# Cross-back dining chair

**What it is**
- An armless wooden dining chair with an X in the back.

**Who needs it**
- Homes, cafes and hired halls that want a light chair for tables 750 mm high.
- People pull it out by the top of the back, lean on it, sometimes tip it on its rear legs, and carry it in one hand.

**Size and mass**
- Top of the seat everywhere between 440 and 480 mm above the floor.
- Seat at least 360 mm wide and 400 mm deep.
- Top of the back at least 800 mm high, so a hand can reach it above the table.
- Floor space at most 550 mm wide and 600 mm deep.
- Nothing between the legs lower than 230 mm, for heels and brooms.
- At most 6 kg.
- It need not stack.

**Loads**
- 1,300 N on the seat, with at most 5 mm of sag in the sitting surface.
- 450 N rearward on the top of the back, with a sitter in place and the feet held.
- 250 N rearward on the middle of the X.
- No tipping with 600 N on the seat, 175 mm ahead of the X, and a rearward push of 155 N, 300 mm above the seat.

**Surroundings**
- Indoors, in heated rooms that are dry in winter and damp in summer.
- Spills on the seat, and mopped floors that are not always dry.
- At most 1 mm of rock on a flat plate.

**Making**
- 3,000 a year, in batches of a few hundred.
- The maker is a small bentwood works. Its bends may be no tighter than five times the thickness of the wood, and its boards are under 200 mm wide.

## Design

**Where the feet must stand**

The tipping case sets the stance, so I start there. I put the X 237 mm behind the middle of the seat, which puts the 600 N sitter 62 mm behind the middle. The chair's own 49 N acts at about the same place. With the seat at 458 mm, the push comes 758 mm above the floor. If the rear feet stood straight below the seat's rear corners, 179 mm back, the chair would tip at 649 × 117 / 758 = 100 N. That fails. With the feet 247 mm back it holds until 649 × 185 / 758 = 158 N. So the rear legs sweep backward and outward below the seat, and the front legs flare forward. The footprint allows this.

**One rod from floor to top rail**

The back load is the hard one. Each side takes 225 N about 429 mm above the joint with the seat, or 97 N·m. A separate rear leg and back upright would put a glued joint exactly there. I make each rear post one round oak rod, steam-bent, and let the seat come to it.

The post lies in a hollow at the seat's rear corner and an M8 bolt draws it in. The 8.1 mm hole and the spot face for the head cost a lot of section. If all the bending ran along the hole, 97 N·m on about 2.2 cm³ would give about 44 MPa. I allow 58 MPa, which is 0.6 of oak's bending strength of about 97 MPa. A 32 mm post would see about 55 MPa in the same sum, with almost nothing in reserve, so the posts are 34 mm. The bolt actually runs at an angle to the push, so the true stress is lower. The front legs carry less bending and stay at 32 mm.

The posts bend to a radius of 1,050 mm and the legs to 600 mm, far from the five-diameter limit. Straight lengths beside the bends give the jigs something to hold and the braces somewhere to land.

**Bracing without stretchers**

A leaning sitter tries to turn each post about its bolt. Low stretchers would stop that, but the brief wants 230 mm clear. Relying on the seat joint alone would leave all the turning to a frame 30 mm thick. I choose four arches of 25 mm oak rod, each rising from two legs to the underside of the seat. Their lowest ends stay about 255 mm above the floor.

The foot screws of the side arches sit about 134 mm below the seat bolts. If the bolt were a free hinge, the back load alone would ask for 97 / 0.134 = 720 N there. The floor's grip on the rear feet adds to this, and the sitter's weight takes some off. I estimate 1,000 N at worst, still to be tested. If an arch's rear half took that alone, 1,000 N × 122 mm on 1.53 cm³ would give 80 MPa, over my 58. The front half's share must be worked out; without it the arches need 28 mm rod, bent to 140 mm.

Each arch foot is coved 5 mm deep to sit round its leg and is held by glue and a 5 × 45 screw with about 25 mm of thread in the leg. The screws of the front and rear arches sit at 310 mm and those of the side arches at 295 mm, so two screws in one leg pass each other. The arches bend to 135 mm, and the rear one to 125 mm, which is the works' limit for a 25 mm rod. Each crown is planed flat and screwed up into the seat, with one screw in the front and rear arches and two in each side arch.

**The seat**

A one-piece frame would need a board over 400 mm wide, and its grain would run across the narrow parts of the ring. Four rails fit the boards and keep the grain along each rail. At the corners end grain meets side grain, which glue alone holds badly, so each joint has two 8 × 35 beech dowels. The rails are routed from both faces, which gives the rebate, the edge rounds and the opening.

The seat is 403 mm wide and 448 mm deep, and slopes 3° to the rear. Each front leg has a 22 mm tenon in a 25 mm deep socket, placed outside the rebate where the rail keeps its full 30 mm. The shoulder carries the weight, and a 4 mm screw from inside the frame locks the tenon.

The sitting surface is an inset panel. Solid oak 343 mm wide moves 2.5 to 5 mm, depending on how it is sawn, when its moisture changes by four points, and would split the frame or open a gap. Oak-faced plywood stays still. At 9 mm thick, with the whole load at the centre of a 286 mm span, it sags 0.13 × 1,300 × 286² / (7,000 × 9³) = 2.7 mm. A 6 mm sheet would sag 9 mm. It is glued flush, with 0.5 mm all round.

**The X and the top rail**

Halving the slats into each other would leave half their thickness where the back is pressed. Instead one passes in front of the other, and its bends sit further from the crossing, so that both reach matching joints. A sleeve nut and screw tie them at the crossing, so they share the 250 N.

Each slat is a 25 × 8 mm oak strip, bent only the flat way. With both ends held firmly, its 125 N gives about 50 MPa at the foot screw. With ends free to turn, the crossing would see about 80 MPa. So the ends are glued into housings as well as screwed. At 6 mm thick even firm ends would not save it.

The top rail is a 60 × 22 mm oak strip bowed to a 500 mm radius. It lies in laps about 7 mm deep behind the posts, glued, with a brass 5 × 45 screw from the front at each. Its ends run past the posts and are rounded for the hand.

**Bought parts and putting it together**

Screws, bolts, nuts and washers in the oak are stainless steel, because oak attacks zinc plating; the visible rail and crossing fasteners are brass. Nylon glides 4 mm thick keep the end grain off wet floors.

No two bent pieces spring back alike. Dowel holes, bolt holes and clearance holes are bored in jigs, but the pilots for the arches, slats, top rail and tenon screws are bored on the dry-cramped chair, through the piece that lies on top. The crossing is bored through both slats at once.

Then the order is:
1. The seat rails and dowels are glued into a ring.
2. The front legs go in and are locked.
3. The posts are bolted on loosely.
4. The panel, top rail and slats follow, and the crossing is fastened.
5. The arches are pushed up along the legs and screwed.
6. The bolts are tightened with the chair on a flat plate, and the glides go on.

**Check against the brief**

- Seat height: met, 469 mm at the front edge and 446 mm at the rear.
- Seat size: met, 403 × 448 mm.
- Top of the back: met, almost 900 mm.
- Floor space: met, 480 mm over the rear feet and 527 mm from the front feet to the top rail.
- Clear height between the legs: met, about 255 mm.
- Mass: met, about 5 kg.
- Seat sag: the panel takes 2.7 mm of the 5 mm by calculation. The frame under 1,300 N is to be tested and may add 2.3 mm.
- 450 N on the back: the posts pass by calculation, 44 MPa against 58; the arches stay open until that share is known, and their screws are to be tested.
- 250 N on the X: to be tested, since it depends on how firmly the slat ends hold. If they turn, 80 MPa is too much and the slats must be 10 mm thick.
- Tipping: met by calculation, 158 N against 155 N, taken about the middle of the rear feet. The margin is thin, but the glides bear on the floor up to 9 mm further back, which covers a foot that stands 5 mm too far forward.
- Rock: to be tested on each chair at the flat plate.
- Damp and spills: the plywood panel suits the seasons and the glides suit wet floors. Spills are open: the seat is only stained, so a water-resistant coat must be specified.

The weak spot is the back's stiffness. The posts alone bend about 7 mm under 450 N. With the joints and arches I expect the top rail to move near 20 mm, which a sitter will feel. I accept that for slim posts. I also don't claim the heaviest front-to-back endurance class: the posts and arch screws have little in reserve for it. An endurance test must still cover tipping back on the rear legs.

design.py (build123d, millimetres) builds the pieces and their assembly, and ends with product, the parts list, where each made piece names the folder of its shop programs. Its other words: joins: how the copies of a body hold; order: each copy with the way it comes from, and how far; carries: the load of its use; yearly: how many are made in a year; spec: the ratings, loads, sizes and flows of such a product; tolerances: datums, sizes and fits that matter, by piece.

FILE: design.py
"""Cross-back dining chair: steam-bent oak round a dowelled seat frame with an inset panel. It is not a stacking chair."""
from collections import namedtuple
from functools import cache

from build123d import *


# Seat, sloping to the rear. An outline lists the corners of its right half from front to rear: (x, y, radius).
SEAT_H, SEAT_T, SEAT_SLOPE = 458, 30, 3
SEAT_TOP_R, SEAT_UNDER_R = 6, 3
SEAT_OUTLINE = [(0, -220, 1000), (180, -198, 70), (217, 0, 520), (158, 180, 6), (0, 258, 195)]
PANEL_OUTLINE = [(0, -192, 800), (154, -173, 70), (186, 0, 440), (131, 156, 80), (0, 237, 180)]
OPENING = [(112, -163, 12), (143, -132, 12), (143, 30, 300), (124, 123, 12), (98, 160, 12)]  # under the panel
PANEL_T, PANEL_GAP = 9, 0.5
FRONT_JOINT_X, FRONT_DOWELS_Y = 105, (-194, -176)
REAR_JOINT_X, REAR_DOWELS_Y = 90, (172, 190)
DOWEL_D, DOWEL_L, DOWEL_Z = 8, 35, 10

# Front legs and rear posts: straights that meet at knees, rounded by the bends. The arches land on a straight.
LEG_D, FOOT_R, POST_TOP_R, END_CHAMFER = 32, 3, 6, 2
LEG_X, LEG_Y, LEG_SPLAY, LEG_TURN = 159, -166, 0.5, 56
LEG_UPPER, LEG_LOWER, LEG_BEND, LEG_R = 312, 132, 11, 600
POST_D = 34  # 2 thicker than the legs, for the load on the back
POST_KNEE, POST_UPPER, POST_MIDDLE, POST_LOWER = (144, 161, 560), 347, 385, 195
POST_BEND, POST_FLARE, POST_R = 24, 8.5, 1050
POST_LEAN, POST_TURN = (6.5, -6.5), 56
TENON_D, TENON_L, TENON_LEAD, SOCKET_DEPTH = 22, 24.5, 1, 25
GLUE_PLAY, DOWEL_PLAY = 0.05, 0.1  # round a tenon or in a cove, and round a dowel

# Top rail and slats. A slat is flat at the crossing and bows forward along its grain; pairs are (foot, head).
RAIL_KNEE, RAIL_LEAN = (0, 322, 850), 14
RAIL_H, RAIL_T, RAIL_EDGE_R = 60, 22, 8
RAIL_HALF, RAIL_BEND, RAIL_R = 247, 40, 500
SLAT_W, SLAT_T, SLAT_EDGE_R, SLAT_R = 25, 8, 2, 500
CROSS_AT, CROSS_LEAN, SLAT_SLANT = (0, 237, 600), 7.5, 37
SLAT_KNEE, SLAT_BENDS, SLAT_REACHES = 85, (15, 5), (132, 232)  # the rear slat, from the crossing to a knee and on to a screw
SLAT_TAIL, SLAT_PLAY, HORN = 16, 1, 5  # past the screw, room in a housing, and spare length that is trimmed off

# Arches: each foot is coved to its leg, and the crown is planed flat
ARCH_D, ARCH_R, REAR_ARCH_R, ARCH_SPLAY, FOOT_COVE = 25, 135, 125, 2, 5
ARCH_TAIL = 35
CROSS_ARCH_Z, SIDE_ARCH_Z = 310, 295  # heights of the foot screws
FRONT_ARCH_LEAN = 7
CROSS_ARCH_TURN, SIDE_ARCH_TURN = 18, 14  # the feet sit this far round the legs: front and rear outboard, the sides inboard
CROWN_FLAT, SIDE_CROWNS = 2, (-18, 18)  # a side arch has two crown screws

# Fasteners; a screw is (diameter, length)
ARCH_SCREW, RAIL_SCREW, HEAD_SINK = (5, 45), (5, 45), 1
RAIL_SCREW_Z, RAISED_HEAD_D, RAISED_HEAD_T = 9, 9.2, 1.25  # DIN 7995
SLEEVE_HEAD = 9, 2, 2.5  # diameter, height, hexagon key
SLEEVE_D, SLEEVE_L, SLEEVE_THREAD, CROSS_SCREW = 5, 12, 9, (4, 10)
CROWN_SCREW, SLAT_SCREW, GLIDE_SCREW = (5, 40), (4, 35), (4, 25)
LOCK_SCREW, LOCK_SCREW_Z = (4, 40), 12
BOLT_D, BOLT_L, BOLT_HOLE, BOLT_Z, SPOT_D, SPOT_DEPTH = 8, 90, 8.1, 10.5, 20.5, 3.5  # the bolt fits its holes like a dowel
BOLT_HEAD_D, BOLT_HEAD_T, KEY_AF, NUT_AF, NUT_T, NUT_COLLAR = 20, 3, 5, 13, 6.8, 2.4
WASHER_BORE, WASHER_D, WASHER_T = 8.4, 20, 1.5
GLIDE_D, GLIDE_H = 22, 4

# Tolerances: a tenon is cramped home, between 0.07 tight and 0.17 loose
DOWEL_FIT, HOLE_FIT = {"size": [0, 0.2], "position": 0.2}, {"size": [0, 0.2], "position": 0.3}
TENON_FIT, LAP_FIT = {"size": [-0.06, 0.06]}, {"place": 0.3}

X, Y, Z = Vector(1, 0, 0), Vector(0, 1, 0), Vector(0, 0, 1)
Screw = namedtuple("Screw", "joint grip d length")  # joint: the face between two pieces, Z toward the head, which lies grip above it
Bore = namedtuple("Bore", "mouth d depth countersink", defaults=[0])
Rod = namedtuple("Rod", "place path radius d")
Arch = namedtuple("Arch", "rod coves feet crowns")


def left(plane):
    """The same place on the left side of the chair."""
    o, x, z = plane.origin, plane.x_dir, plane.z_dir
    return Plane((-o.X, o.Y, o.Z), (x.X, -x.Y, -x.Z), (-z.X, z.Y, z.Z))


def twin(fixing):
    """The same screw or bore on the left side."""
    return type(fixing)(left(fixing[0]), *fixing[1:])


def both(*fixings):
    return [*fixings, *map(twin, fixings)]


def within(place, plane):
    """A plane of the chair, in the coordinates of the piece at place."""
    return Plane(place.location.inverse() * plane.location)


def head(screw):
    return screw.joint.offset(screw.grip)


def pilot(screw):
    return Bore(screw.joint, 0.7 * screw.d, screw.length - screw.grip + 0.5)


def clearance(screw, above=3):
    """A through hole whose countersink runs out above the head, clear of a round face."""
    return Bore(head(screw).offset(above), screw.d + 0.5, screw.grip + 2 * above, 2 * (screw.d + above))


def seat_wall(corners, near):
    """The wall of a seat outline at its point nearest to another, Z outward."""
    line = Wire.make_polygon([(x, y, Vector(near).Z) for x, y, _ in corners], close=False)
    point = line.closest_points(near)[0]
    along = line.tangent_at(line.param_at_point(point))
    return Plane(SEAT.location * Plane(point, along, along.cross(Z)).location)


def centre_line(rod):
    return rod.place * FilletPolyline(rod.path, radius=rod.radius).wire()


def rod_at(rod, level):
    """The cross-section of a leg or post where its centre line passes a level, Z rising."""
    line = centre_line(rod)
    point = Vector(line.intersect(level)[0])
    return Plane(point, z_dir=line.tangent_at(line.param_at_point(point)))


def cove(rod, level):
    """The hollow that a leg or post lies in at a level."""
    return Bore(rod_at(rod, level), rod.d + GLUE_PLAY, 2 * rod.d)


def lay_arch(coves, radius, turn, lean=0, crowns=(0,)):
    """An arch that rises from two legs to the underside of the seat."""
    joints, path, (first, second) = [], [], (leg.origin for leg, *_ in coves)
    for (leg, d, *_), side in zip(coves, (1, -1)):
        inward = leg.z_dir.cross(second - first).rotate(Axis((0, 0, 0), leg.z_dir), side * (turn - 90))
        joints.append(Plane(leg.origin, leg.z_dir, inward).offset(d / 2))
    a, b = (joint.offset(ARCH_D / 2 - FOOT_COVE).origin for joint in joints)
    place = Plane(Plane((a + b) / 2, b - a, (b - a).cross(SEAT.z_dir)).location * Rot(lean, 0, 0))
    for joint, foot, side in zip(joints, (a, b), (1, -1)):
        rise = place.z_dir.cross(joint.z_dir * side).normalized().rotate(Axis((0, 0, 0), place.z_dir), -side * ARCH_SPLAY)
        path += [foot - rise * ARCH_TAIL, Axis(foot, rise).intersect(SEAT.offset(CROWN_FLAT - ARCH_D / 2))][::side]
    crown = Plane(((path[1] + path[2]) / 2).project_to_plane(SEAT), path[2] - path[1], -SEAT.z_dir)
    rod = Rod(place, [place.to_local_coords(point) for point in path], radius, ARCH_D)
    return Arch(rod, coves,
                [Screw(joint, centre_line(rod).distance_to(joint.origin) + ARCH_D / 2 - HEAD_SINK, *ARCH_SCREW) for joint in joints],
                [Screw(Plane(crown.location * Pos(x, 0)), ARCH_D - CROWN_FLAT - HEAD_SINK, *CROWN_SCREW) for x in crowns])


def slat_end(way, bend, reach):
    """The screw at the foot (-1) or head (1) of a slat, Y toward the tip."""
    knee = SLAT.location * Pos(way * SLAT_KNEE, 0) * Rot(0, 0, way * bend)
    return Screw(Plane(knee * Pos(way * reach, SLAT_T / 2) * Rot(90, 0, -90 * way)), SLAT_T, *SLAT_SCREW)


def slat_path(ahead):
    """Both slats end alike; the one that crosses ahead of the other bends further out."""
    ends = [within(SLAT, screw.joint.offset(SLAT_T / 2)) for screw in SLAT_ENDS]
    foot, top = (end.origin + end.y_dir * (SLAT_TAIL + HORN) for end in ends)
    return [foot, *(Axis(end.origin, end.y_dir).intersect(Plane.ZX.offset(ahead)) for end in ends), top]


# Where the pieces stand, on the right side. A bent piece lies in the XY of its place; its path lists the corners of its centre line.
FLOOR = Plane.XY.offset(GLIDE_H)
SEAT = Plane(Pos(0, 0, SEAT_H - SEAT_T) * Rot(-SEAT_SLOPE, 0, 0))
SOCKET = Plane(SEAT.location * Pos(LEG_X, LEG_Y))
LEG = Plane(SOCKET.location * Rot(LEG_SPLAY, -LEG_SPLAY, -LEG_TURN) * Rot(90, 0, 0))
LEG_PATH = [-Y * LEG_UPPER - Y.rotate(Axis.Z, LEG_BEND) * LEG_LOWER, -Y * LEG_UPPER, Y * (TENON_L + END_CHAMFER)]
POST = Plane(Pos(POST_KNEE) * Rot(*POST_LEAN, POST_TURN) * Rot(90, 0, 0))
POST_PATH = [-Y * POST_MIDDLE - Y.rotate(Axis.Z, POST_FLARE) * POST_LOWER, -Y * POST_MIDDLE, Vector(), Y.rotate(Axis.Z, -POST_BEND) * POST_UPPER]
RODS = LEG_ROD, POST_ROD = Rod(LEG, LEG_PATH, LEG_R, LEG_D), Rod(POST, POST_PATH, POST_R, POST_D)
RAIL = Plane(Pos(RAIL_KNEE) * Rot(-RAIL_LEAN, 0, 0))
RAIL_PATH = [X.rotate(Axis.Z, -end * RAIL_BEND / 2) * end * RAIL_HALF for end in (-1, 0, 1)]
RAIL_END = Plane(RAIL.location * Pos(RAIL_PATH[2]) * Rot(0, 0, -RAIL_BEND / 2) * Rot(-90, 0, 0))  # X outward, Y down, Z rearward
CROSS = Plane(Pos(CROSS_AT) * Rot(90 - CROSS_LEAN, 0, 0))
SLAT = Plane(CROSS.offset(-1.5 * SLAT_T).location * Rot(0, 0, 90 - SLAT_SLANT) * Rot(90, 0, 0))  # X rises to the right, Y forward

# Joints of the frame
FRONT_DOWELS = [Plane(SEAT.location * Pos(FRONT_JOINT_X, y, DOWEL_Z) * Rot(0, 90, 0)) for y in FRONT_DOWELS_Y]
REAR_DOWELS = [Plane(SEAT.location * Pos(REAR_JOINT_X, y, DOWEL_Z) * Rot(0, 90, 0)) for y in REAR_DOWELS_Y]
POST_COVE, POST_AT_BOLT = cove(POST_ROD, SEAT.offset(SEAT_T / 2)), rod_at(POST_ROD, SEAT.offset(BOLT_Z))
NUT_SEAT = -seat_wall(OPENING, within(SEAT, POST_AT_BOLT).origin)
BOLT_AXIS = Plane(POST_AT_BOLT.origin, NUT_SEAT.x_dir, -NUT_SEAT.z_dir)
BOLT_SEAT, BOLT_JOINT = BOLT_AXIS.offset(POST_D / 2 - SPOT_DEPTH), BOLT_AXIS.offset(-POST_D / 2)
LOCK_FACE = -seat_wall(OPENING, (LEG_X, LEG_Y, LOCK_SCREW_Z))
LOCK_GRIP = -within(LOCK_FACE, SOCKET).origin.Z - TENON_D / 2
TENON_LOCK = Screw(LOCK_FACE.offset(-LOCK_GRIP), LOCK_GRIP, *LOCK_SCREW)
TENON_FLANK = Plane(SOCKET.location * Pos((TENON_D - GLUE_PLAY) / 2, 0, TENON_L / 4))
LAP = RAIL_END.offset(-RAIL_T / 2)
POST_TOP = within(LAP, rod_at(POST_ROD, RAIL.offset(RAIL_SCREW_Z))).origin
RAIL_FIXING = Screw(-Plane(LAP.location * Pos(POST_TOP.X, POST_TOP.Y)), (POST_D - HEAD_SINK) / 2 - POST_TOP.Z, *RAIL_SCREW)
LEG_GLIDE, POST_GLIDE = (Screw(Plane(rod_at(rod, FLOOR).origin, X, -Z), GLIDE_H / 2, *GLIDE_SCREW) for rod in RODS)

# Arches and slats
LEG_BRACE, POST_BRACE = (cove(rod, Plane.XY.offset(CROSS_ARCH_Z)) for rod in RODS)
FRONT_ARCH = lay_arch([twin(LEG_BRACE), LEG_BRACE], ARCH_R, -CROSS_ARCH_TURN, FRONT_ARCH_LEAN)
REAR_ARCH = lay_arch([twin(POST_BRACE), POST_BRACE], REAR_ARCH_R, CROSS_ARCH_TURN)
SIDE_ARCH = lay_arch([cove(rod, Plane.XY.offset(SIDE_ARCH_Z)) for rod in RODS], ARCH_R, SIDE_ARCH_TURN, crowns=SIDE_CROWNS)
SLAT_ENDS = [*map(slat_end, (-1, 1), SLAT_BENDS, SLAT_REACHES)]
SLAT_FOOT, SLAT_HEAD = twin(SLAT_ENDS[0]), SLAT_ENDS[1]
FRONT_SLAT_PATH, REAR_SLAT_PATH = slat_path(SLAT_T), slat_path(0)
# The slats are not twisted, so their ends lie in slanting housings behind the seat and the top rail
HOUSING_W, HOUSING_L = SLAT_W + 2 * SLAT_PLAY, 4 * SLAT_W
FOOT_HOUSING = Plane(SLAT_FOOT.joint.location * Pos(-HOUSING_W / 2, 0))  # its floor, at the wall; it is open toward the post
HEAD_HOUSING = Plane(SLAT_HEAD.joint.location * Pos(0, SLAT_TAIL + SLAT_PLAY))  # its floor, at the round end
SLAT_TIPS = [Plane(screw.joint.location * Pos(0, SLAT_TAIL - HOUSING_W / 2)) for screw in SLAT_ENDS]

# Holes that are bored in each piece's jig
DOWEL_HOLE = DOWEL_D + DOWEL_PLAY, DOWEL_L / 2 + 1
FRONT_RAIL_BORES, REAR_RAIL_BORES = (both(*[Bore(dowel, *DOWEL_HOLE) for dowel in dowels]) for dowels in (FRONT_DOWELS, REAR_DOWELS))
SIDE_RAIL_BORES = [*[Bore(-dowel, *DOWEL_HOLE) for dowel in FRONT_DOWELS + REAR_DOWELS],
                   clearance(TENON_LOCK), Bore(BOLT_JOINT, BOLT_HOLE, (BOLT_JOINT.origin - NUT_SEAT.origin).length + 1)]
LEG_BORES = [pilot(LEG_GLIDE)]
POST_BORES = [pilot(POST_GLIDE), clearance(RAIL_FIXING), Bore(BOLT_SEAT, BOLT_HOLE, POST_D)]
SLAT_BORES = [*map(clearance, SLAT_ENDS)]

# No two bent pieces spring back alike. So these holes are bored on the dry-cramped chair:
# each pilot through the hole of the piece that lies on it, and the crossing through both slats at once.
FRONT_RAIL_PILOTS, REAR_RAIL_PILOTS = ([*map(pilot, brace.crowns)] for brace in (FRONT_ARCH, REAR_ARCH))
SIDE_RAIL_PILOTS = [*map(pilot, (*SIDE_ARCH.crowns, SLAT_FOOT))]
LEG_PILOTS = [*map(pilot, (FRONT_ARCH.feet[1], SIDE_ARCH.feet[0], TENON_LOCK))]
POST_PILOTS = [*map(pilot, (REAR_ARCH.feet[1], SIDE_ARCH.feet[1], SLAT_HEAD))]  # a slat's head screw runs on through the top rail
TOP_RAIL_PILOTS = both(pilot(RAIL_FIXING), pilot(SLAT_HEAD))
SLEEVE_BORE = Bore(CROSS, SLEEVE_D + 0.5, 2 * SLAT_T + 1)


def drill(place, bores):
    """Drills the piece that is being built."""
    for mouth, d, depth, countersink in bores:
        with Locations(within(place, mouth)):
            if countersink:
                CounterSinkHole(d / 2, countersink / 2, depth, 90)
            else:
                Hole(d / 2, depth)


def outline(half):
    corners = half + [(-x, y, r) for x, y, r in half[::-1] if x]
    with BuildSketch() as shape:
        with BuildLine():
            FilletPolyline([(x, y) for x, y, _ in corners], radius=[r for *_, r in corners], close=True)
        make_face()
    return shape.sketch


def bent_rod(rod):
    with BuildPart() as bent:
        with BuildLine():
            FilletPolyline(rod.path, radius=rod.radius)
        with BuildSketch(Plane(rod.path[0], Z, rod.path[1] - rod.path[0])):
            Circle(rod.d / 2)
        sweep()
    return bent.part


@cache
def seat_ring():
    """The rebated frame that the four seat rails make together."""
    with BuildPart() as ring:
        extrude(outline(SEAT_OUTLINE), SEAT_T, Z)
        fillet(ring.edges().group_by(Axis.Z)[-1], SEAT_TOP_R)
        fillet(ring.edges().group_by(Axis.Z)[0], SEAT_UNDER_R)
        extrude(outline(OPENING), SEAT_T, Z, mode=Mode.SUBTRACT)
        extrude(Pos(Z * SEAT_T) * outline(PANEL_OUTLINE), PANEL_T, -Z, mode=Mode.SUBTRACT)
    return ring.part


def between_joints(joint_x, way, mode):
    """The stretch of the frame that a cross rail takes, ahead of the middle (-1) or behind it (1)."""
    depth = seat_ring().bounding_box().size.Y
    with Locations((0, way * depth / 2)):
        Box(2 * joint_x, depth, 3 * SEAT_T, mode=mode)


def make_front_rail():
    with BuildPart() as rail:
        add(seat_ring())
        between_joints(FRONT_JOINT_X, -1, Mode.INTERSECT)
        drill(SEAT, FRONT_RAIL_BORES + FRONT_RAIL_PILOTS)
    return rail.part


def make_rear_rail():
    with BuildPart() as rail:
        add(seat_ring())
        between_joints(REAR_JOINT_X, 1, Mode.INTERSECT)
        drill(SEAT, REAR_RAIL_BORES + REAR_RAIL_PILOTS)
    return rail.part


def side_stretch():
    """What the cross rails leave of the frame on the right."""
    with BuildPart() as stretch:
        add(seat_ring())
        between_joints(FRONT_JOINT_X, -1, Mode.SUBTRACT)
        between_joints(REAR_JOINT_X, 1, Mode.SUBTRACT)
        split(bisect_by=Plane.YZ)
    return stretch.part


def make_right_rail():
    with BuildPart() as rail:
        add(side_stretch())
        with Locations((LEG_X, LEG_Y)):
            Hole(TENON_D / 2, SOCKET_DEPTH)
        with BuildSketch(within(SEAT, FOOT_HOUSING)):
            Rectangle(2 * HOUSING_W, HOUSING_L, align=(Align.MIN, Align.CENTER))
        extrude(amount=SLAT_W, mode=Mode.SUBTRACT)
        drill(SEAT, [POST_COVE, *SIDE_RAIL_BORES, *SIDE_RAIL_PILOTS])
    return rail.part


def make_left_rail():
    return mirror(make_right_rail(), Plane.YZ)


def make_seat_panel():
    with BuildPart() as panel:
        with BuildSketch():
            add(outline(PANEL_OUTLINE))
            offset(amount=-PANEL_GAP)
        extrude(amount=PANEL_T)
    return panel.part


def make_right_leg():
    with BuildPart() as leg:
        add(bent_rod(LEG_ROD))
        split(bisect_by=within(LEG, FLOOR))
        fillet(leg.faces().sort_by(Axis.Y)[0].edges(), FOOT_R)
        split(bisect_by=within(LEG, SOCKET), keep=Keep.BOTTOM)  # the shoulder that the seat stands on
        with BuildSketch(within(LEG, SOCKET)):
            Circle((TENON_D - GLUE_PLAY) / 2)
        extrude(amount=TENON_L)
        chamfer(leg.faces().sort_by(Axis.Y)[-1].edges(), TENON_LEAD)
        drill(LEG, LEG_BORES + LEG_PILOTS)
    return leg.part


def make_left_leg():
    return mirror(make_right_leg(), Plane.YZ)


def make_right_post():
    with BuildPart() as post:
        add(bent_rod(POST_ROD))
        split(bisect_by=within(POST, FLOOR))
        fillet(post.faces().sort_by(Axis.Y)[0].edges(), FOOT_R)
        fillet(post.faces().sort_by(Axis.Y)[-1].edges(), POST_TOP_R)
        with BuildSketch(within(POST, Plane(LAP.origin, LAP.z_dir, LAP.x_dir))):  # the lap cups the top rail's lower edge
            with Locations((0, -RAIL_H / 2)):
                RectangleRounded(RAIL_T, 2 * RAIL_H, RAIL_EDGE_R, align=Align.MIN)
        extrude(amount=-RAIL_HALF, mode=Mode.SUBTRACT)
        with BuildSketch(within(POST, BOLT_SEAT)):  # spot face for the bolt's head
            Circle(SPOT_D / 2)
        extrude(amount=POST_D, mode=Mode.SUBTRACT)
        drill(POST, POST_BORES + POST_PILOTS)
    return post.part


def make_left_post():
    return mirror(make_right_post(), Plane.YZ)


def make_top_rail():
    end = Plane(within(RAIL, RAIL_END).location * Pos(-RAIL_H / 2, 0))
    with BuildPart() as rail:
        with BuildSketch(Plane(end.origin, Z, end.x_dir)):  # the round ends
            RectangleRounded(RAIL_H, RAIL_T, RAIL_EDGE_R)
            split(bisect_by=Plane.YZ)
        revolve(axis=Axis(end.origin, end.z_dir), revolution_arc=180)
        mirror(about=Plane.YZ)
        with BuildLine():  # the bow between them
            FilletPolyline(end.origin, (0, 0), left(end).origin, radius=RAIL_R)
        with BuildSketch(Plane(end.origin, Z, end.x_dir)):
            RectangleRounded(RAIL_H, RAIL_T, RAIL_EDGE_R)
        sweep()
        with BuildSketch(within(RAIL, HEAD_HOUSING), within(RAIL, left(HEAD_HOUSING))):
            with Locations((0, -HOUSING_L / 2)):
                SlotOverall(HOUSING_L, HOUSING_W, rotation=90)
        extrude(amount=SLAT_W, mode=Mode.SUBTRACT)
        drill(RAIL, TOP_RAIL_PILOTS)
    return rail.part


def slat(path):
    with BuildPart() as strip:
        with BuildLine():
            FilletPolyline(path, radius=SLAT_R)
        with BuildSketch(Plane(path[0], Z, path[1] - path[0])):
            RectangleRounded(SLAT_W, SLAT_T, SLAT_EDGE_R)
        sweep()
        with BuildSketch(*(within(SLAT, tip) for tip in SLAT_TIPS)):  # the ends are trimmed round
            Rectangle(2 * SLAT_W, SLAT_W, align=(Align.CENTER, Align.MIN))
            Circle(HOUSING_W / 2, mode=Mode.SUBTRACT)
        extrude(amount=SLAT_W, both=True, mode=Mode.SUBTRACT)
        drill(SLAT, [*SLAT_BORES, SLEEVE_BORE])
    return strip.part


def make_front_slat():
    return slat(FRONT_SLAT_PATH)


def make_rear_slat():
    return mirror(slat(REAR_SLAT_PATH), Plane.YZ)


def arch(layout):
    with BuildPart() as brace:
        add(bent_rod(layout.rod))
        chamfer(brace.faces().filter_by(GeomType.PLANE).edges(), END_CHAMFER)
        split(bisect_by=within(layout.rod.place, -SEAT))
        drill(layout.rod.place, [*layout.coves, *map(clearance, layout.feet + layout.crowns)])
    return brace.part


def make_front_arch():
    return arch(FRONT_ARCH)


def make_rear_arch():
    return arch(REAR_ARCH)


def make_right_arch():
    return arch(SIDE_ARCH)


def make_left_arch():
    return mirror(make_right_arch(), Plane.YZ)


def make_screw(d, length, head_d=0, dome=0):
    """A countersunk wood screw with a cross recess; a raised head has a narrower rim under its dome."""
    rim = [(head_d / 2, head_d / 2 - d), (head_d / 2, 0)] if dome else [(d, 0)]
    with BuildPart() as screw:
        with BuildSketch(Plane.XZ):
            with BuildLine():
                side = Polyline((0, dome), (0, -length), (d / 2, 1.2 * d - length), (d / 2, -d / 2), *rim)
                if dome:
                    TangentArc(side @ 0, side @ 1, tangent=X)
                else:
                    Line(side @ 0, side @ 1)
            make_face()
        revolve()
        with BuildSketch(Plane.XY.offset(dome)):
            Rectangle(d, d / 5)
            Rectangle(d / 5, d)
        extrude(amount=-0.4 * d, mode=Mode.SUBTRACT)
    return screw.part

def make_bolt(d, length, head_d, head_t, key):
    """A connector bolt: a wide, low head with a hexagon socket."""
    with BuildPart() as bolt:
        for across, along in ((head_d, head_t), (d, -length)):
            with BuildSketch():
                Circle(across / 2)
            extrude(amount=along)
        fillet(bolt.edges().sort_by(Axis.Z)[-1], 0.75 * head_t)
        with BuildSketch(Plane.XY.offset(head_t)):
            RegularPolygon(key / 2, 6, major_radius=False)
        extrude(amount=-0.75 * key, mode=Mode.SUBTRACT)
    return bolt.part


def make_sleeve_nut():
    with BuildPart() as sleeve:
        add(make_bolt(SLEEVE_D, SLEEVE_L, *SLEEVE_HEAD))
        with BuildSketch(Plane.XY.offset(-SLEEVE_L)):
            Circle(CROSS_SCREW[0] / 2)
        extrude(amount=SLEEVE_THREAD, mode=Mode.SUBTRACT)
    return sleeve.part


def make_nut():
    with BuildPart() as nut:
        with BuildSketch():
            RegularPolygon(NUT_AF / 2, 6, major_radius=False)
        extrude(amount=NUT_T)
        with BuildSketch(Plane.XY.offset(NUT_T)):
            Circle(0.45 * NUT_AF)
        extrude(amount=NUT_COLLAR)
        Hole(BOLT_D / 2)
    return nut.part


def make_washer():
    with BuildPart() as washer:
        with BuildSketch():
            Circle(WASHER_D / 2)
        extrude(amount=WASHER_T)
        Hole(WASHER_BORE / 2)
    return washer.part


def make_dowel():
    with BuildPart() as dowel:
        Cylinder(DOWEL_D / 2, DOWEL_L)  # without the flutes that let the glue out
        chamfer(dowel.edges().filter_by(GeomType.CIRCLE), TENON_LEAD)
    return dowel.part


def make_glide():
    with BuildPart() as glide:
        with BuildSketch():
            Circle(GLIDE_D / 2)
        extrude(amount=GLIDE_H)
        fillet(glide.edges().sort_by(Axis.Z)[-1], GLIDE_H / 2)
        drill(LEG_GLIDE.joint, [clearance(LEG_GLIDE)])
    return glide.part


# Where the bought parts sit; each goes in against its Z, but the left dowels along theirs
DOWELS = [*map(left, FRONT_DOWELS + REAR_DOWELS), *FRONT_DOWELS, *REAR_DOWELS]
TENON_SCREWS = [head(screw) for screw in both(TENON_LOCK)]
ARCH_SCREWS = [head(screw) for screw in FRONT_ARCH.feet + REAR_ARCH.feet + both(*SIDE_ARCH.feet)]
CROWN_SCREWS = [head(screw) for screw in FRONT_ARCH.crowns + REAR_ARCH.crowns + both(*SIDE_ARCH.crowns)]
RAIL_SCREWS = [head(screw) for screw in both(RAIL_FIXING)]
SLAT_SCREWS = [head(screw) for screw in both(SLAT_FOOT, SLAT_HEAD)]
CROSS_BACK = -CROSS.offset(-2 * SLAT_T)
BOLTS, WASHERS = [BOLT_SEAT, left(BOLT_SEAT)], [NUT_SEAT, left(NUT_SEAT)]
NUTS = [washer.offset(WASHER_T) for washer in WASHERS]
GLIDES = [screw.joint for screw in both(LEG_GLIDE, POST_GLIDE)]
GLIDE_SCREWS = [head(screw) for screw in both(LEG_GLIDE, POST_GLIDE)]


def put(copies, way, travel=60):
    return {"put": copies, "from": way, "travel": travel}


def slide(brace, coves):
    """An arch is pushed up along its two legs."""
    return put([brace], -sum((leg.z_dir for leg, *_ in coves), Vector()).normalized(), 150)


def drive(name, places, travel=50):
    return [put([f"{name}-{n}"], place.z_dir, travel) for n, place in enumerate(places, 1)]


def held(place, datums, features, side=lambda plane: plane):
    """The tolerances of a piece. Datums and features are planes of the chair, each feature with its band."""
    def at(plane):
        return [round(v, 2) for v in within(side(place), side(plane)).origin]

    return {"general": "ISO 2768-mL", "datums": [*map(at, datums)], "features": [{"at": at(plane), **band} for plane, band in features]}


def held_pair(name, *drawing):
    return {f"Right {name}": held(*drawing), f"Left {name}": held(*drawing, left)}


def dowel_holes(dowels, way):
    return [(dowel.offset(way * DOWEL_D), DOWEL_FIT) for dowel in dowels]


if __name__ == "__main__":
    arch_screw, crown_screw, lock_screw, slat_screw, glide_screw = (
        make_screw(*size) for size in (ARCH_SCREW, CROWN_SCREW, LOCK_SCREW, SLAT_SCREW, GLIDE_SCREW))
    rail_screw, bolt = make_screw(*RAIL_SCREW, RAISED_HEAD_D, RAISED_HEAD_T), make_bolt(BOLT_D, BOLT_L, BOLT_HEAD_D, BOLT_HEAD_T, KEY_AF)
    washer, nut, dowel, glide = make_washer(), make_nut(), make_dowel(), make_glide()
    assembly = Compound(children=[
        Location(SEAT) * make_left_rail(),  # Left rail-1
        Location(SEAT) * make_right_rail(),  # Right rail-1
        Location(SEAT) * make_front_rail(),  # Front rail-1
        Location(SEAT) * make_rear_rail(),  # Rear rail-1
        Location(SEAT.offset(SEAT_T - PANEL_T)) * make_seat_panel(),  # Seat panel-1
        Location(left(LEG)) * make_left_leg(),  # Left leg-1
        Location(LEG) * make_right_leg(),  # Right leg-1
        Location(left(POST)) * make_left_post(),  # Left post-1
        Location(POST) * make_right_post(),  # Right post-1
        Location(RAIL) * make_top_rail(),  # Top rail-1
        Location(SLAT) * make_front_slat(),  # Front slat-1
        Location(left(SLAT)) * make_rear_slat(),  # Rear slat-1
        Location(FRONT_ARCH.rod.place) * make_front_arch(),  # Front arch-1
        Location(REAR_ARCH.rod.place) * make_rear_arch(),  # Rear arch-1
        Location(left(SIDE_ARCH.rod.place)) * make_left_arch(),  # Left arch-1
        Location(SIDE_ARCH.rod.place) * make_right_arch(),  # Right arch-1
        *[Location(place) * dowel for place in DOWELS],  # Dowel
        *[Location(place) * lock_screw for place in TENON_SCREWS],  # Tenon screw
        *[Location(place) * arch_screw for place in ARCH_SCREWS],  # Arch screw
        *[Location(place) * crown_screw for place in CROWN_SCREWS],  # Crown screw
        *[Location(place) * rail_screw for place in RAIL_SCREWS],  # Rail screw
        *[Location(place) * slat_screw for place in SLAT_SCREWS],  # Slat screw
        Location(CROSS) * make_sleeve_nut(),  # Sleeve nut-1
        Location(CROSS_BACK) * make_bolt(*CROSS_SCREW, *SLEEVE_HEAD),  # Crossing screw-1
        *[Location(place) * bolt for place in BOLTS],  # Bolt
        *[Location(place) * washer for place in WASHERS],  # Washer
        *[Location(place) * nut for place in NUTS],  # Nut
        *[Location(place) * glide for place in GLIDES],  # Glide
        *[Location(place) * glide_screw for place in GLIDE_SCREWS],  # Glide screw
    ])

STAIN, STAINLESS = "#958262 stained oak", "stainless steel 304"  # oak eats zinc-plated steel
DARK_STEEL, BRASS = {"material": STAINLESS, "finish": "blackened steel"}, {"material": "brass C260", "finish": "brass"}
OAK_PIECES = ["Left rail", "Right rail", "Front rail", "Rear rail", "Left leg", "Right leg", "Left post", "Right post",
              "Top rail", "Front slat", "Rear slat", "Front arch", "Rear arch", "Left arch", "Right arch"]
SIDE_RAILS, CROSS_RAILS = ["Left rail-1", "Right rail-1"], ["Front rail-1", "Rear rail-1"]
LEGS, POSTS, SLATS = ["Left leg-1", "Right leg-1"], ["Left post-1", "Right post-1"], ["Front slat-1", "Rear slat-1"]
CORNERS = [(side, cross) for side in SIDE_RAILS for cross in CROSS_RAILS]
GLUED = [*CORNERS, *[(f"Dowel-{n + 1}", rail) for n in range(len(DOWELS)) for rail in CORNERS[n // 2]],
         *[("Seat panel-1", rail) for rail in SIDE_RAILS + CROSS_RAILS], *[("Top rail-1", piece) for piece in POSTS + SLATS],
         *zip(LEGS + POSTS + SLATS, 3 * SIDE_RAILS), *zip(3 * ["Left arch-1", "Right arch-1"], LEGS + POSTS + SIDE_RAILS),
         *[("Front arch-1", piece) for piece in (*LEGS, "Front rail-1")], *[("Rear arch-1", piece) for piece in (*POSTS, "Rear rail-1")]]

product = {
    "name": "Cross-back dining chair",
    "yearly": 3000,
    "pieces": {
        **{name: {"folder": name.lower().replace(" ", "_"), "material": "oak", "finish": STAIN} for name in OAK_PIECES},
        "Seat panel": {"folder": "seat_panel", "material": "plywood", "finish": STAIN},  # faced with oak veneer
        "Dowel": {"bought": f"fluted beech dowel DIN 68150 {DOWEL_D}x{DOWEL_L}", "material": "beech", "finish": "beech", "grams": 1.2},
        "Tenon screw": {"bought": "WOOD %dx%d" % LOCK_SCREW, **DARK_STEEL},
        "Arch screw": {"bought": "WOOD %dx%d" % ARCH_SCREW, **DARK_STEEL},
        "Crown screw": {"bought": "WOOD %dx%d" % CROWN_SCREW, **DARK_STEEL},
        "Slat screw": {"bought": "WOOD %dx%d" % SLAT_SCREW, **DARK_STEEL},
        "Glide screw": {"bought": "WOOD %dx%d" % GLIDE_SCREW, **DARK_STEEL},
        "Rail screw": {"bought": "raised countersunk wood screw DIN 7995 %dx%d" % RAIL_SCREW, **BRASS, "grams": 6,
                       "threads": [{"male": True, "d": RAIL_SCREW[0], "pitch": -2.2, "from": -Z * RAIL_SCREW[1] / 3, "to": -Z * RAIL_SCREW[1]}]},
        "Sleeve nut": {"bought": f"sleeve nut M{CROSS_SCREW[0]}, barrel {SLEEVE_D}x{SLEEVE_L}, flat head, hex socket", **BRASS, "grams": 2,
                       "threads": [{"male": False, "d": CROSS_SCREW[0], "pitch": 0.7, "from": -Z * SLEEVE_L, "to": Z * (SLEEVE_THREAD - SLEEVE_L)}]},
        "Crossing screw": {"bought": "connector screw M%dx%d, flat head, hex socket, with thread lock" % CROSS_SCREW, **BRASS, "grams": 2,
                           "threads": [{"male": True, "d": CROSS_SCREW[0], "pitch": 0.7, "from": -Z, "to": -Z * CROSS_SCREW[1]}]},
        "Bolt": {"bought": f"furniture connector bolt M{BOLT_D}x{BOLT_L}, flat head, hex socket", **DARK_STEEL, "grams": 39,
                 "threads": [{"male": True, "d": BOLT_D, "pitch": 1.25, "from": -Z * BOLT_L / 2, "to": -Z * BOLT_L}]},
        "Washer": {"bought": f"penny washer {WASHER_BORE}x{WASHER_D}x{WASHER_T}", **DARK_STEEL, "grams": 3},
        "Nut": {"bought": f"ISO10511 M{BOLT_D}", **DARK_STEEL},
        "Glide": {"bought": f"screw-on nylon glide {GLIDE_D}x{GLIDE_H}", "material": "PA6", "finish": "dark brown plastic", "grams": 1.4},
    },
    "joins": [[*pair, "glue"] for pair in GLUED],
    "order": [
        {"put": ["Left rail-1"]}, put([f"Dowel-{n}" for n in (1, 2, 3, 4)], X), put(CROSS_RAILS, X),
        put([f"Dowel-{n}" for n in (5, 6, 7, 8)], X), put(["Right rail-1"], X),
        put(LEGS, -SEAT.z_dir), *drive("Tenon screw", TENON_SCREWS),
        put(["Right post-1"], BOLT_AXIS.z_dir), put(["Left post-1"], left(BOLT_AXIS).z_dir),
        *drive("Bolt", BOLTS, BOLT_L + 10), *drive("Washer", WASHERS), *drive("Nut", NUTS),  # tightened after the arches, on a flat plate
        put(["Seat panel-1"], SEAT.z_dir),
        put(["Top rail-1"], RAIL.y_dir), *drive("Rail screw", RAIL_SCREWS),
        put(["Front slat-1"], -CROSS.z_dir), put(["Rear slat-1"], -CROSS.z_dir), *drive("Slat screw", SLAT_SCREWS),
        *drive("Sleeve nut", [CROSS]), *drive("Crossing screw", [CROSS_BACK]),
        slide("Front arch-1", FRONT_ARCH.coves), slide("Rear arch-1", REAR_ARCH.coves),
        slide("Right arch-1", SIDE_ARCH.coves), slide("Left arch-1", map(twin, SIDE_ARCH.coves)),
        *drive("Arch screw", ARCH_SCREWS), *drive("Crown screw", CROWN_SCREWS),
        *drive("Glide", GLIDES), *drive("Glide screw", GLIDE_SCREWS),
    ],
    "tolerances": {
        **held_pair("rail", SEAT, [Plane(SOCKET.location * Pos(Y * LEG_D)), Plane(FRONT_DOWELS[0].location * Pos(-X * DOWEL_D))],
                    [*dowel_holes(FRONT_DOWELS + REAR_DOWELS, 1), (SOCKET.offset(SOCKET_DEPTH / 4), HOLE_FIT | TENON_FIT), (BOLT_JOINT.offset(-BOLT_D), HOLE_FIT)]),
        **{name: held(SEAT, [Plane(brace.crowns[0].joint.location * Pos(X * DOWEL_D)), Plane(dowels[0].location * Pos(-X * DOWEL_D))],
                      dowel_holes([*dowels, *map(left, dowels)], -1))
           for name, brace, dowels in (("Front rail", FRONT_ARCH, FRONT_DOWELS), ("Rear rail", REAR_ARCH, REAR_DOWELS))},
        **held_pair("leg", LEG, [Plane(SOCKET.location * Pos(X * (TENON_D + LEG_D) / 4)), TENON_FLANK], [(TENON_FLANK, TENON_FIT)]),
        **held_pair("post", POST, [Plane(BOLT_SEAT.location * Pos(Y * BOLT_D)), BOLT_AXIS],
                    [(BOLT_AXIS, HOLE_FIT), (Plane(RAIL_FIXING.joint.location * Pos(-Y * RAIL_EDGE_R)), LAP_FIT)]),
    },
    "carries": [{"on": ["Seat panel-1"], "newtons": 1300}],
    "spec": {"size": [480, 530, 895], "grams": 5000, "drop_mm": 500,
             "loads": [{"on": "Top rail-1", "newtons": 450, "way": Y}, {"on": "Front slat-1", "newtons": 250, "way": Y, "at": CROSS_AT}]},
}
